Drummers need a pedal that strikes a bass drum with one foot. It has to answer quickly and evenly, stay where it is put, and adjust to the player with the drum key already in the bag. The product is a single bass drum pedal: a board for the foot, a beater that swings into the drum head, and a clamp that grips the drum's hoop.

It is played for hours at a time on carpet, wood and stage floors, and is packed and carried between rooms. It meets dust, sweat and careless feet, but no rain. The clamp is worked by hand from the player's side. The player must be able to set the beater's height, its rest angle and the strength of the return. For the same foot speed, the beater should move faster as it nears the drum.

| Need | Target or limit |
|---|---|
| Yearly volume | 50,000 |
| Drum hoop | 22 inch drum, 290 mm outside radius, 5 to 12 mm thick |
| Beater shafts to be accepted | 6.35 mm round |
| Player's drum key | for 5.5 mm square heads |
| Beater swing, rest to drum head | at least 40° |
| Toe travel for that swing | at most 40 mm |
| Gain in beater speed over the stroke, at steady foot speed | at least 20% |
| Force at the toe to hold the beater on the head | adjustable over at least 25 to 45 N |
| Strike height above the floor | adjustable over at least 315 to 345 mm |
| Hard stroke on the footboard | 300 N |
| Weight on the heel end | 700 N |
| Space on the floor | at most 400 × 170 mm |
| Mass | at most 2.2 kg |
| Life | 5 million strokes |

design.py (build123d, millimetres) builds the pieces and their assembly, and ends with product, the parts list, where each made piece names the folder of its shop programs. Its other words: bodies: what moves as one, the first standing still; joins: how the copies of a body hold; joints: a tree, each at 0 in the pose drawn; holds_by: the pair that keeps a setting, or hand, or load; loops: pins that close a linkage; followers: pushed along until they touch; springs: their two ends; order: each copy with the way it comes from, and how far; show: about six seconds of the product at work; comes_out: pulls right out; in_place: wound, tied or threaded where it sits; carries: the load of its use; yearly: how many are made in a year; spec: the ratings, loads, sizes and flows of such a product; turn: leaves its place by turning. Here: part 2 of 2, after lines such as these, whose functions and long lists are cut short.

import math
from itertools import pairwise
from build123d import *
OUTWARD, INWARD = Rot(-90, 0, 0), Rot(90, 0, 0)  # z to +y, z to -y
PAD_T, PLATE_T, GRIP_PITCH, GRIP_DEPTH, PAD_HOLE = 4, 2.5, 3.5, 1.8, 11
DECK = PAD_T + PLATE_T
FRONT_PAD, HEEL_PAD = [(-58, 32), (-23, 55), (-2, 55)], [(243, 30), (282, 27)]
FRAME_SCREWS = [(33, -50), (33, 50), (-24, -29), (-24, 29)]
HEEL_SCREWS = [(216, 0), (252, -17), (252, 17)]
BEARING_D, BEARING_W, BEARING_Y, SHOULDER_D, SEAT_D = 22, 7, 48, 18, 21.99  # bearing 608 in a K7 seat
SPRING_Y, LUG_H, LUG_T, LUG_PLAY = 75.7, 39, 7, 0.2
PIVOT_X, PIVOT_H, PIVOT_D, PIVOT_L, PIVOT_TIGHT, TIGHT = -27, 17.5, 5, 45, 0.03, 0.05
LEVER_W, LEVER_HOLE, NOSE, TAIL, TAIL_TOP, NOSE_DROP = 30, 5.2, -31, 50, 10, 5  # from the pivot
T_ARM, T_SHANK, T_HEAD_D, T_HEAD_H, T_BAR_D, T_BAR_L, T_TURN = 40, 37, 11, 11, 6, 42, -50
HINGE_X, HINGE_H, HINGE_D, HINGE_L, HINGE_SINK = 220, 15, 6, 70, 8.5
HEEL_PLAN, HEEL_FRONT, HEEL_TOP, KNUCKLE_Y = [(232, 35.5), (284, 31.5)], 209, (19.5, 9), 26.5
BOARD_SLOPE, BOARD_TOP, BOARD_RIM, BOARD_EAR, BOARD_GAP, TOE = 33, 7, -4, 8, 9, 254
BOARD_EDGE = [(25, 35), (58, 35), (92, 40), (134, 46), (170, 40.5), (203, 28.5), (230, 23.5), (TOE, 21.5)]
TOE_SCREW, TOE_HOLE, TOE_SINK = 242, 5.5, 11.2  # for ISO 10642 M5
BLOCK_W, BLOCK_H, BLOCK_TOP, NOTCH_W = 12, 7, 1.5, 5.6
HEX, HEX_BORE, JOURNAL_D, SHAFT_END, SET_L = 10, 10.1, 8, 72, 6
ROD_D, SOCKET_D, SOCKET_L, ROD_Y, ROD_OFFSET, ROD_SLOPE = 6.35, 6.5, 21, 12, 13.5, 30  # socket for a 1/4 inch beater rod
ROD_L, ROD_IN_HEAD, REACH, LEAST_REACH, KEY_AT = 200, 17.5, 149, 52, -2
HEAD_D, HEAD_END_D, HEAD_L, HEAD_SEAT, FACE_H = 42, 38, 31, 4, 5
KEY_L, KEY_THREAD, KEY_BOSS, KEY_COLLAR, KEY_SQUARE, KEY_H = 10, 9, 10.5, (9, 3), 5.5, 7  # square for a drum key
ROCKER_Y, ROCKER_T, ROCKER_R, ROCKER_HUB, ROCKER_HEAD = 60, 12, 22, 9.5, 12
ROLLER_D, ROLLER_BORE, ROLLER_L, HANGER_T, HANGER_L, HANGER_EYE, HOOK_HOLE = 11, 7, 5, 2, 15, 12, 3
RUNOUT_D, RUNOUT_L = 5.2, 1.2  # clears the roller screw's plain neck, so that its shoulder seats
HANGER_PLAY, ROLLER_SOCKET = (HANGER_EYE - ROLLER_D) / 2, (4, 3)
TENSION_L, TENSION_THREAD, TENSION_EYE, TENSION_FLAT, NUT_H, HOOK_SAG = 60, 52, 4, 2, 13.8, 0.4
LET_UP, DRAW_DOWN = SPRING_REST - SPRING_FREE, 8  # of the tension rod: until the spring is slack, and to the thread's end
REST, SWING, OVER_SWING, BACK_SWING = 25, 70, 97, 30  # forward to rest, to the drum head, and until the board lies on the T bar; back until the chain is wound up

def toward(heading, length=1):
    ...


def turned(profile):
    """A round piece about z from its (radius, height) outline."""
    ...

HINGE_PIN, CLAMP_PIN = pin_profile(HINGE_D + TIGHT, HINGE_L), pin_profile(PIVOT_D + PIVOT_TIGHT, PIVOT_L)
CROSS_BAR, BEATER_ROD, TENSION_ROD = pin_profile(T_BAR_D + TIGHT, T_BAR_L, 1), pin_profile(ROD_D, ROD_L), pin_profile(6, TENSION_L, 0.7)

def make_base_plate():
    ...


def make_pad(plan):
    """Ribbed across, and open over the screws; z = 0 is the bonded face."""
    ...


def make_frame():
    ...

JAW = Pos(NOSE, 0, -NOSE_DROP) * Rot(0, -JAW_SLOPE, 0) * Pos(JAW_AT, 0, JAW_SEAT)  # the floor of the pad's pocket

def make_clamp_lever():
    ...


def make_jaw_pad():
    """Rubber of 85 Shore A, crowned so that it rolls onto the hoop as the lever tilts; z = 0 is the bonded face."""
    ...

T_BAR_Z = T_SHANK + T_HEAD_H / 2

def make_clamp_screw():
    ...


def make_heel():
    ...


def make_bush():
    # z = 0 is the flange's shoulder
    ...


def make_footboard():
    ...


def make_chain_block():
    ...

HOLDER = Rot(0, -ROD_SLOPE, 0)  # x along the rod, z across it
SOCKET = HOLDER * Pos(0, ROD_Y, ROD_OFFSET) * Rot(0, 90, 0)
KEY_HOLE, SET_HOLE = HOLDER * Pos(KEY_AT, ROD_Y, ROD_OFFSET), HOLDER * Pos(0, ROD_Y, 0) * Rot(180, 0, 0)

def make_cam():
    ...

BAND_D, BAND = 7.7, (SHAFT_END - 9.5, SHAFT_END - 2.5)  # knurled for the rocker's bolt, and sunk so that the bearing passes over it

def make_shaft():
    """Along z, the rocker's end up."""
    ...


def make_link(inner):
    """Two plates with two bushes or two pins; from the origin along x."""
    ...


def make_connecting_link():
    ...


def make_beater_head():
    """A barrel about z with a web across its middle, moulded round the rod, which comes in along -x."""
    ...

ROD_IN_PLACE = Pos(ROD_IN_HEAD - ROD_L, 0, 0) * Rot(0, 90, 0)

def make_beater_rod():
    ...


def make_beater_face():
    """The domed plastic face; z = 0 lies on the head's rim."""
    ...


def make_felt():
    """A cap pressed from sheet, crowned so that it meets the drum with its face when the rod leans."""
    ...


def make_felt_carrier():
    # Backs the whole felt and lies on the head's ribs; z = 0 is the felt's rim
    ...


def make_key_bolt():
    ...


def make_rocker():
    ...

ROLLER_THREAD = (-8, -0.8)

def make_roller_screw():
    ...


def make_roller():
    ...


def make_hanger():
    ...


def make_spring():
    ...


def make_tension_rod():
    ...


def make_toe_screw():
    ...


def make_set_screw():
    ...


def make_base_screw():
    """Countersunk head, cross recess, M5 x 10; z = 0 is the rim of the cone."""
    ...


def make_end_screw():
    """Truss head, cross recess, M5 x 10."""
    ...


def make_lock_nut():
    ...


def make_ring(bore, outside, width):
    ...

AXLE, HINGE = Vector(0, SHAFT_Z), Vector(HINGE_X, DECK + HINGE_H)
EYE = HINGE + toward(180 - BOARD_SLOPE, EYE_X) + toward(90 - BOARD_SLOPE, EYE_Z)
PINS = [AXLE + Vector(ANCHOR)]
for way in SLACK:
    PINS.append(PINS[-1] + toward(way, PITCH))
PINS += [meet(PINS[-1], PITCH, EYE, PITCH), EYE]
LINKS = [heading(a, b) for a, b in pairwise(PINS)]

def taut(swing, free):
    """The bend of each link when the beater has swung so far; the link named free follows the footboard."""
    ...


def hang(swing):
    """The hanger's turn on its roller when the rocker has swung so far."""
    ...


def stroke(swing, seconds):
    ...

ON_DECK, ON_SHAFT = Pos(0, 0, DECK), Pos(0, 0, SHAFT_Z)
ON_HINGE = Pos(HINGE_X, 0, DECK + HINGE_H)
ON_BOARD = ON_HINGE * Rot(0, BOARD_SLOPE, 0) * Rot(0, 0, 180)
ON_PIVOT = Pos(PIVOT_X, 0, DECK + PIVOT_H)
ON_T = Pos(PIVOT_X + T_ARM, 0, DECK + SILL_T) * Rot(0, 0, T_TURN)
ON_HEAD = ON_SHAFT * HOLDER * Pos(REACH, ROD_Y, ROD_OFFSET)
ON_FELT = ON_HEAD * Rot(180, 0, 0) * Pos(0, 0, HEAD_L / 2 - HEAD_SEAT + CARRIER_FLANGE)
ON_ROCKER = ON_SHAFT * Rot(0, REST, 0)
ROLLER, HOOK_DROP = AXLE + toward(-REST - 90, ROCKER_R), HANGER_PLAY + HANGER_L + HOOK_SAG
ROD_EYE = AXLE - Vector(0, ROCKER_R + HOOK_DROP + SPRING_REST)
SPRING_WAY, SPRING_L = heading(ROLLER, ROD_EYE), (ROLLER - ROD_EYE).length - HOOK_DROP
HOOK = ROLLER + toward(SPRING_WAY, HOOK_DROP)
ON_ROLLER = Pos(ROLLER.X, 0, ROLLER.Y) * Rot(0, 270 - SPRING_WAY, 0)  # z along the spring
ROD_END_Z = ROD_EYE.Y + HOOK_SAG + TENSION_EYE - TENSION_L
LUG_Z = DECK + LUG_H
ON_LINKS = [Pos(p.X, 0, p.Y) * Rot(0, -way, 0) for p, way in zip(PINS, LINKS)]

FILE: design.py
if __name__ == "__main__":
    base_screw, key_bolt, outer_link, inner_link = make_base_screw(), make_key_bolt(), make_link(False), make_link(True)
    bush, connecting_link = make_bush(), make_connecting_link()
    inner_ring, outer_ring = make_ring(JOURNAL_D, 12.5, BEARING_W), make_ring(13, BEARING_D, BEARING_W)

    knurled_nut = turned([(3, 0), (6, 0), (6, 7.8), (12, 7.8), (12, NUT_H), (3, NUT_H)])
    assembly = Compound(children=[
        Pos(0, 0, PAD_T) * make_base_plate(),  # Base plate-1
        Pos(0, 0, PAD_T) * make_pad(FRONT_PAD),  # Front pad-1
        Pos(0, 0, PAD_T) * make_pad(HEEL_PAD),  # Heel pad-1
        *[Pos(x, y, PAD_T) * Rot(180, 0, 0) * base_screw for x, y in FRAME_SCREWS + HEEL_SCREWS],  # Base screw
        ON_DECK * make_frame(),  # Frame-1
        ON_DECK * make_heel(),  # Heel block-1
        *[ON_HINGE * side * Pos(0, 0, -KNUCKLE_Y - 0.2) * bush for side in (OUTWARD, INWARD)],  # Hinge bush
        ON_HINGE * OUTWARD * Pos(0, 0, -HINGE_L / 2) * turned(HINGE_PIN),  # Hinge pin-1
        ON_BOARD * make_footboard(),  # Footboard-1
        ON_BOARD * make_chain_block(),  # Chain block-1
        ON_BOARD * Pos(TOE_SCREW, 0, BOARD_TOP) * make_toe_screw(),  # Toe screw-1
        ON_BOARD * Pos(TOE_SCREW, 0, BLOCK_TOP - BLOCK_H) * Rot(180, 0, 0) * make_lock_nut(),  # Toe nut-1
        *[place * connecting_link for place in (ON_LINKS[0], ON_LINKS[-1])],  # Connecting link
        *[place * outer_link for place in ON_LINKS[2:-1:2]],  # Outer link
        *[place * inner_link for place in ON_LINKS[1::2]],  # Inner link
        *[ON_SHAFT * side * Pos(0, 0, BEARING_Y) * outer_ring for side in (INWARD, OUTWARD)],  # Bearing outer ring
        *[ON_SHAFT * side * Pos(0, 0, BEARING_Y) * inner_ring for side in (INWARD, OUTWARD)],  # Bearing inner ring
        ON_SHAFT * HOLDER * OUTWARD * make_shaft(),  # Shaft-1
        ON_SHAFT * INWARD * Pos(0, 0, BEARING_Y + BEARING_W) * make_end_screw(),  # End screw-1
        ON_SHAFT * make_cam(),  # Cam-1
        ON_SHAFT * SET_HOLE * Pos(0, 0, HEX / 2 + SET_L) * make_set_screw(),  # Set screw-1
        ON_SHAFT * KEY_HOLE * Pos(0, 0, ROD_D / 2) * key_bolt,  # Key bolt-1
        ON_HEAD * ROD_IN_PLACE * make_beater_rod(),  # Beater rod-1
        ON_HEAD * make_beater_head(),  # Beater head-1
        ON_HEAD * Pos(0, 0, HEAD_L / 2) * make_beater_face(),  # Beater face-1
        ON_FELT * make_felt_carrier(),  # Felt carrier-1
        ON_FELT * make_felt(),  # Felt-1
        ON_ROCKER * Pos(0, ROCKER_Y, 0) * OUTWARD * make_rocker(),  # Rocker-1
        ON_ROCKER * Pos(0, ROCKER_Y + ROCKER_T / 2, BAND_D / 2) * key_bolt,  # Key bolt-2
        ON_ROLLER * Pos(0, ROCKER_Y + ROCKER_T, 0) * OUTWARD * make_roller_screw(),  # Roller screw-1
        ON_ROLLER * Pos(0, ROCKER_Y + ROCKER_T + 0.2, 0) * OUTWARD * make_roller(),  # Roller-1
        ON_ROLLER * Pos(0, SPRING_Y - HANGER_T / 2, -HANGER_PLAY) * OUTWARD * make_hanger(),  # Hanger-1
        ON_ROLLER * Pos(0, SPRING_Y, -HOOK_DROP - SPRING_L) * Rot(0, 0, 90) * make_spring(),  # Spring-1
        Pos(0, SPRING_Y, ROD_END_Z) * make_tension_rod(),  # Tension rod-1
        *[Pos(0, SPRING_Y, LUG_Z) * side * Pos(0, 0, LUG_T / 2 + 0.15) * knurled_nut for side in (Rot(0, 0, 0), Rot(180, 0, 0))],  # Knurled nut
        ON_PIVOT * make_clamp_lever(),  # Clamp lever-1
        ON_PIVOT * JAW * make_jaw_pad(),  # Jaw pad-1
        ON_PIVOT * OUTWARD * Pos(0, 0, -PIVOT_L / 2) * turned(CLAMP_PIN),  # Clamp pin-1
        ON_T * make_clamp_screw(),  # Clamp screw-1
        ON_T * Pos(-T_BAR_L / 2, 0, T_BAR_Z) * Rot(0, 90, 0) * turned(CROSS_BAR),  # Cross bar-1
    ])


def made(folder, material, finish, **more):
    return {"folder": folder, "material": material, "finish": finish, **more}


def thread(d, start, end, male=False):
    return {"male": male, "d": d, "pitch": {5: 0.8, 6: 1, 8: 1.25}[d], "from": list(start), "to": list(end)}


def hinge(name, on, moves, at, y=0, **more):
    return {"name": name, "type": "hinge", "on": on, "moves": moves, "at": [at.X, y, at.Y], "axis": [0, -1, 0], **more}


def upright(name, kind, on, moves, way, **more):
    """A joint on the tension rod's axis."""
    return {"name": name, "type": kind, "on": on, "moves": moves, "at": [0, SPRING_Y, LUG_Z], "axis": [0, 0, way], **more}


def put(way, travel, *copies):
    return {"put": list(copies), "from": list(way), "travel": travel}


UP, NEAR, FAR = Vector(0, 0, 1), Vector(0, -1, 0), Vector(0, 1, 0)
ALONG, ACROSS, TREAD_WAY = (UP.rotate(Axis.Y, tilt) for tilt in (90 - ROD_SLOPE, -ROD_SLOPE, BOARD_SLOPE))
LINK_NAMES = ["Connecting link-1", *[f"{'Inner' if k % 2 else 'Outer'} link-{(k + 1) // 2}" for k in range(1, len(LINKS) - 1)], "Connecting link-2"]
CASTING, WIRE, HARD_WIRE = "aluminium A380", "cold-heading steel C10C", "bolt steel 23MnB4"
CHAIN = {"bought": "roller chain ISO 606 04C, 19 links and 2 connecting links with spring clips", "material": "steel C45", "finish": "blackened steel"}
SILVER, BLACK = "#c3cbc8 paint", "#1c1f1e paint"
product = {
    "name": "Bass drum pedal",
    "yearly": 50000,
    "pieces": {
        "Base plate": made("base_plate", "mild steel S235", BLACK),
        "Front pad": made("front_pad", "rubber", "black rubber"),
        "Heel pad": made("heel_pad", "rubber", "black rubber"),
        "Frame": made("frame", CASTING, SILVER),
        "Heel block": made("heel_block", CASTING, BLACK),
        "Hinge bush": made("hinge_bush", "acetal (POM)", "black plastic"),
        "Hinge pin": made("hinge_pin", WIRE, "zinc steel"),
        "Footboard": made("footboard", CASTING, "#272c2a paint"),
        "Chain block": made("chain_block", "sintered steel", "blackened steel"),
        "Shaft": made("shaft", "free-cutting steel 11SMnPb30", "zinc steel"),
        "Cam": made("cam", CASTING, SILVER, threads=[thread(6, KEY_HOLE.position, (KEY_HOLE * Pos(0, 0, KEY_BOSS)).position)]),
        "Key bolt": made("key_bolt", HARD_WIRE, "zinc steel", threads=[thread(6, (0, 0, 0), (0, 0, KEY_THREAD), True)]),
        "Beater rod": made("beater_rod", HARD_WIRE, "chrome"),
        "Beater head": made("beater_head", "ABS", "black plastic"),
        "Beater face": made("beater_face", "ABS", "black plastic"),
        "Felt carrier": made("felt_carrier", "ABS", "black plastic"),
        "Felt": made("felt", "felt", "#e9e6c4 felt"),
        "Rocker": made("rocker", CASTING, SILVER, threads=[thread(6, (0, -JOURNAL_D / 2, ROCKER_T / 2), (0, -ROCKER_HEAD, ROCKER_T / 2)), thread(5, (0, ROCKER_R, 0), (0, ROCKER_R, ROCKER_T - RUNOUT_L))]),
        "Roller screw": made("roller_screw", WIRE, "zinc steel", threads=[thread(5, (0, 0, ROLLER_THREAD[0]), (0, 0, ROLLER_THREAD[1]), True)]),
        "Roller": made("roller", "acetal (POM)", "black plastic"),
        "Hanger": made("hanger", "steel DC01", "zinc steel"),
        "Spring": made("spring", "spring steel", "blackened steel"),
        "Tension rod": made("tension_rod", WIRE, "zinc steel", threads=[thread(6, (0, 0, 0), (0, 0, TENSION_THREAD), True)]),
        "Clamp lever": made("clamp_lever", CASTING, SILVER, threads=[thread(8, (T_ARM, 0, 0), (T_ARM, 0, TAIL_TOP))]),
        "Jaw pad": made("jaw_pad", "rubber", "black rubber"),
        "Clamp pin": made("clamp_pin", HARD_WIRE, "zinc steel"),
        "Clamp screw": made("clamp_screw", WIRE, "zinc steel", threads=[thread(8, (0, 0, 0), (0, 0, T_SHANK - 2), True)]),
        "Cross bar": made("cross_bar", WIRE, "zinc steel"),
        "Connecting link": CHAIN,
        "Outer link": CHAIN,
        "Inner link": CHAIN,
        "Bearing outer ring": {"bought": "BEARING 608"},
        "Bearing inner ring": {"bought": "BEARING 608"},
        "Base screw": {"bought": "countersunk screw JIS B1111 M5x10", "material": WIRE, "finish": "zinc steel",
                       "threads": [thread(5, (0, 0, -2.5), (0, 0, -9.7), True)]},
        "Toe screw": {"bought": "ISO10642 M5x20", "finish": "zinc steel"},
        "Toe nut": {"bought": "ISO7040 M5"},
        "Set screw": {"bought": "ISO4026 M5x6"},
        "Knurled nut": {"bought": "DIN466 M6"},
        "End screw": {"bought": "truss head screw JIS B1111 M5x10", "material": WIRE, "finish": "zinc steel",
                      "threads": [thread(5, (0, 0, 0), (0, 0, -10), True)]},
    },
    "bodies": {
        "frame": ["Frame-1"],
        "shaft": ["Shaft-1", "Bearing inner ring-1", "Bearing inner ring-2", "End screw-1", "Cam-1", "Set screw-1", "Key bolt-1"],
        "beater": ["Beater rod-1", "Beater head-1", "Beater face-1", "Felt carrier-1", "Felt-1"],
        "rocker": ["Rocker-1", "Key bolt-2", "Roller screw-1"],
        "board": ["Footboard-1", "Hinge pin-1", "Chain block-1", "Toe screw-1", "Toe nut-1"],
        "roller": ["Roller-1"],
        "hanger": ["Hanger-1"],
        "tension rod": ["Tension rod-1"],
        "lock nut": ["Knurled nut-1"],
        "tension nut": ["Knurled nut-2"],
        "lever": ["Clamp lever-1", "Jaw pad-1"],
        "T screw": ["Clamp screw-1", "Cross bar-1"],
        **{f"link {k}": [name] for k, name in enumerate(LINK_NAMES, 1)},
    },
    "joins": [
        ["Front pad-1", "Base plate-1", "glue"], ["Heel pad-1", "Base plate-1", "glue"],  # adhesive tape
        *[[f"Hinge bush-{k}", "Heel block-1", "press"] for k in (1, 2)], ["Hinge pin-1", "Footboard-1", "press"],  # the ears trap the flanges; the pin is knurled
        *[[f"Bearing outer ring-{k}", "Frame-1", "press"] for k in (1, 2)], *[[f"Bearing inner ring-{k}", "Shaft-1", "press"] for k in (1, 2)],  # trapped by end screw and rocker
        ["Beater head-1", "Beater rod-1", "overmould"], ["Beater face-1", "Beater head-1", "glue"],
        ["Felt carrier-1", "Beater head-1", "glue"], ["Felt-1", "Felt carrier-1", "glue"],
        ["Jaw pad-1", "Clamp lever-1", "glue"], ["Clamp pin-1", "Frame-1", "press"], ["Cross bar-1", "Clamp screw-1", "press"],
        ["Roller screw-1", "Rocker-1", "glue"], ["End screw-1", "Shaft-1", "glue"], ["Set screw-1", "Cam-1", "glue"],  # thread locker
        *[[f"Base screw-{k}", "Frame-1" if k <= len(FRAME_SCREWS) else "Heel block-1", "glue"] for k in range(1, 8)],  # thread locker
    ],
    "joints": [
        hinge("beater", "frame", "shaft", AXLE, range=[-BACK_SWING, OVER_SWING], after={**taut(-BACK_SWING, 8), **hang(SWING / 2)}),
        hinge("pedal", "frame", "board", HINGE, range=[-2, 21.5], holds_by="posed"),
        *[hinge(f"link {k}", f"link {k - 1}" if k > 1 else "shaft", f"link {k}", pin, range=[-100, 100] if k > 1 else [-100, 9], limp=True) for k, pin in enumerate(PINS[:-1], 1)],
        # The rod slides to set the height, and turns to bring the felt or the plastic face to the drum
        {"name": "rod", "type": "turn-slide", "on": "shaft", "moves": "beater", "at": list((ON_SHAFT * SOCKET).position), "axis": list(ALONG),
         "range": {"slide": [LEAST_REACH - REACH, ROD_L - ROD_IN_HEAD - REACH + SOCKET_L / 2], "turn": [-180, 180]}, "comes_out": True, "holds_by": ["Key bolt-1", "Beater rod-1"]},
        hinge("rest angle", "shaft", "rocker", AXLE, ROCKER_Y, range=[REST - OVER_SWING, REST + BACK_SWING], after=hang(-BACK_SWING), holds_by=["Key bolt-2", "Shaft-1"]),
        hinge("roller", "rocker", "roller", ROLLER, SPRING_Y),
        hinge("hanger", "roller", "hanger", ROLLER, SPRING_Y, slack=True),
        upright("tension", "slide", "frame", "tension rod", -1, range=[-LET_UP, DRAW_DOWN], after={"lock nut": 360 * DRAW_DOWN, "tension nut": 360 * LET_UP},
                holds_by=["Knurled nut-2", "Frame-1"]),
        upright("lock nut", "screw", "tension rod", "lock nut", 1, pitch=1, range=[0, 360 * DRAW_DOWN]),  # it stops where the thread runs out
        upright("tension nut", "screw", "tension rod", "tension nut", -1, pitch=1, range=[0, 360 * math.ceil(LUG_Z - LUG_T / 2 - ROD_END_Z)], comes_out=True),
        hinge("jaw", "frame", "lever", Vector(PIVOT_X, DECK + PIVOT_H), range=[-18.5, 11.4]),
        {"name": "clamp", "type": "screw", "on": "lever", "moves": "T screw", "at": [PIVOT_X + T_ARM, 0, DECK + PIVOT_H], "axis": [0, 0, -1], "pitch": 1.25, "range": [-7200, 2500], "comes_out": True},
    ],
    "loops": [{"between": [f"link {len(LINKS)}", "board"], "at": [EYE.X, 0, EYE.Y], "axis": [0, -1, 0]}],

    "followers": [{"joint": "jaw", "between": ["Clamp screw-1", "Frame-1"], "toward": -1}],
    "springs": [{"copy": "Spring-1", "from": ["tension rod", [0, SPRING_Y, ROD_EYE.Y]], "to": ["hanger", [HOOK.X, SPRING_Y, HOOK.Y]]}],
    "carries": [{"on": ["Heel block-1"], "newtons": 700}],
    "spec": {"size": [346, 149, 297], "grams": 1900, "work": [{"drive": "pedal", "by": "foot", "out": "beater", "travel": SWING}],
             "loads": [{"on": "Footboard-1", "newtons": 300, "way": [0, 0, -1], "at": list((ON_BOARD * Pos(BOARD_EDGE[4][0], 0, BOARD_TOP)).position)},
                       {"joint": "clamp", "newton_metres": 2}]},
    "order": [
        {"put": ["Frame-1"]},
        put(NEAR, 20, "Bearing outer ring-1", "Bearing inner ring-1"),
        put(UP, 60, "Cam-1"),
        put(FAR, 130, "Shaft-1"),
        put(FAR, 30, "Bearing outer ring-2", "Bearing inner ring-2"),
        put(NEAR, 20, "End screw-1"),
        put(-ACROSS, 15, "Set screw-1"),
        {"group": "lever", "steps": [{"put": ["Clamp lever-1"]}, put(-UP, 10, "Jaw pad-1")]},
        put(UP, 40, "@lever"),
        put(NEAR, 60, "Clamp pin-1"),
        {"group": "T screw", "steps": [{"put": ["Clamp screw-1"]}, put(toward(T_TURN), 40, "Cross bar-1")]},
        put(UP, 25, "@T screw"),
        put(-UP, 20, "Base plate-1"),
        put(-UP, 15, *[f"Base screw-{k}" for k in (1, 2, 3, 4)]),
        {"group": "board", "steps": [
            {"put": ["Heel block-1"]}, put(NEAR, 15, "Hinge bush-1"), put(FAR, 15, "Hinge bush-2"), put(UP, 30, "Footboard-1"), put(NEAR, 75, "Hinge pin-1"),
            put(-TREAD_WAY, 15, "Chain block-1"), put(TREAD_WAY, 25, "Toe screw-1"), put(-TREAD_WAY, 12, "Toe nut-1")]},
        put([1, 0, 0], 120, "@board"),
        put(-UP, 15, *[f"Base screw-{k}" for k in (5, 6, 7)]),
        put(-UP, 10, "Front pad-1", "Heel pad-1"),
        {"put": LINK_NAMES, "in_place": "wound"},  # the connecting links go through the two eyes from the near side, and are clipped on the far side
        put(FAR, 25, "Rocker-1"),
        put(UP.rotate(Axis.Y, REST), 15, "Key bolt-2"),
        put(FAR, 15, "Roller-1"),
        put(FAR, 15, "Hanger-1"),
        put(FAR, 20, "Roller screw-1"),
        {"group": "rod", "steps": [{"put": ["Tension rod-1"]}, put(-UP, 50, "Knurled nut-1")]},
        put(UP, 35, "@rod"),
        {"put": ["Knurled nut-2"], "path": [[0, 0, -25], [0, 30, 0]]},
        put(FAR, 30, "Spring-1"),  # hooked in slack at both ends, then drawn down by the nut
        # The head is moulded round the rod's knurl, not pushed on
        {"group": "beater", "steps": [
            {"put": ["Beater rod-1"]}, put(ALONG, 45, "Beater head-1"), put(ACROSS, 15, "Beater face-1"), put(-ACROSS, 15, "Felt carrier-1"), put(-ACROSS, 15, "Felt-1")]},
        put(ALONG, 70, "@beater"),
        put(ACROSS, 15, "Key bolt-1"),
    ],
    "show": [stroke(0, 0.5), *[stroke(REST + (SWING - REST) * k / 3, 0.15) for k in (-1, 0, 1, 2, 3, 2, 1, 0) * 4]],
}
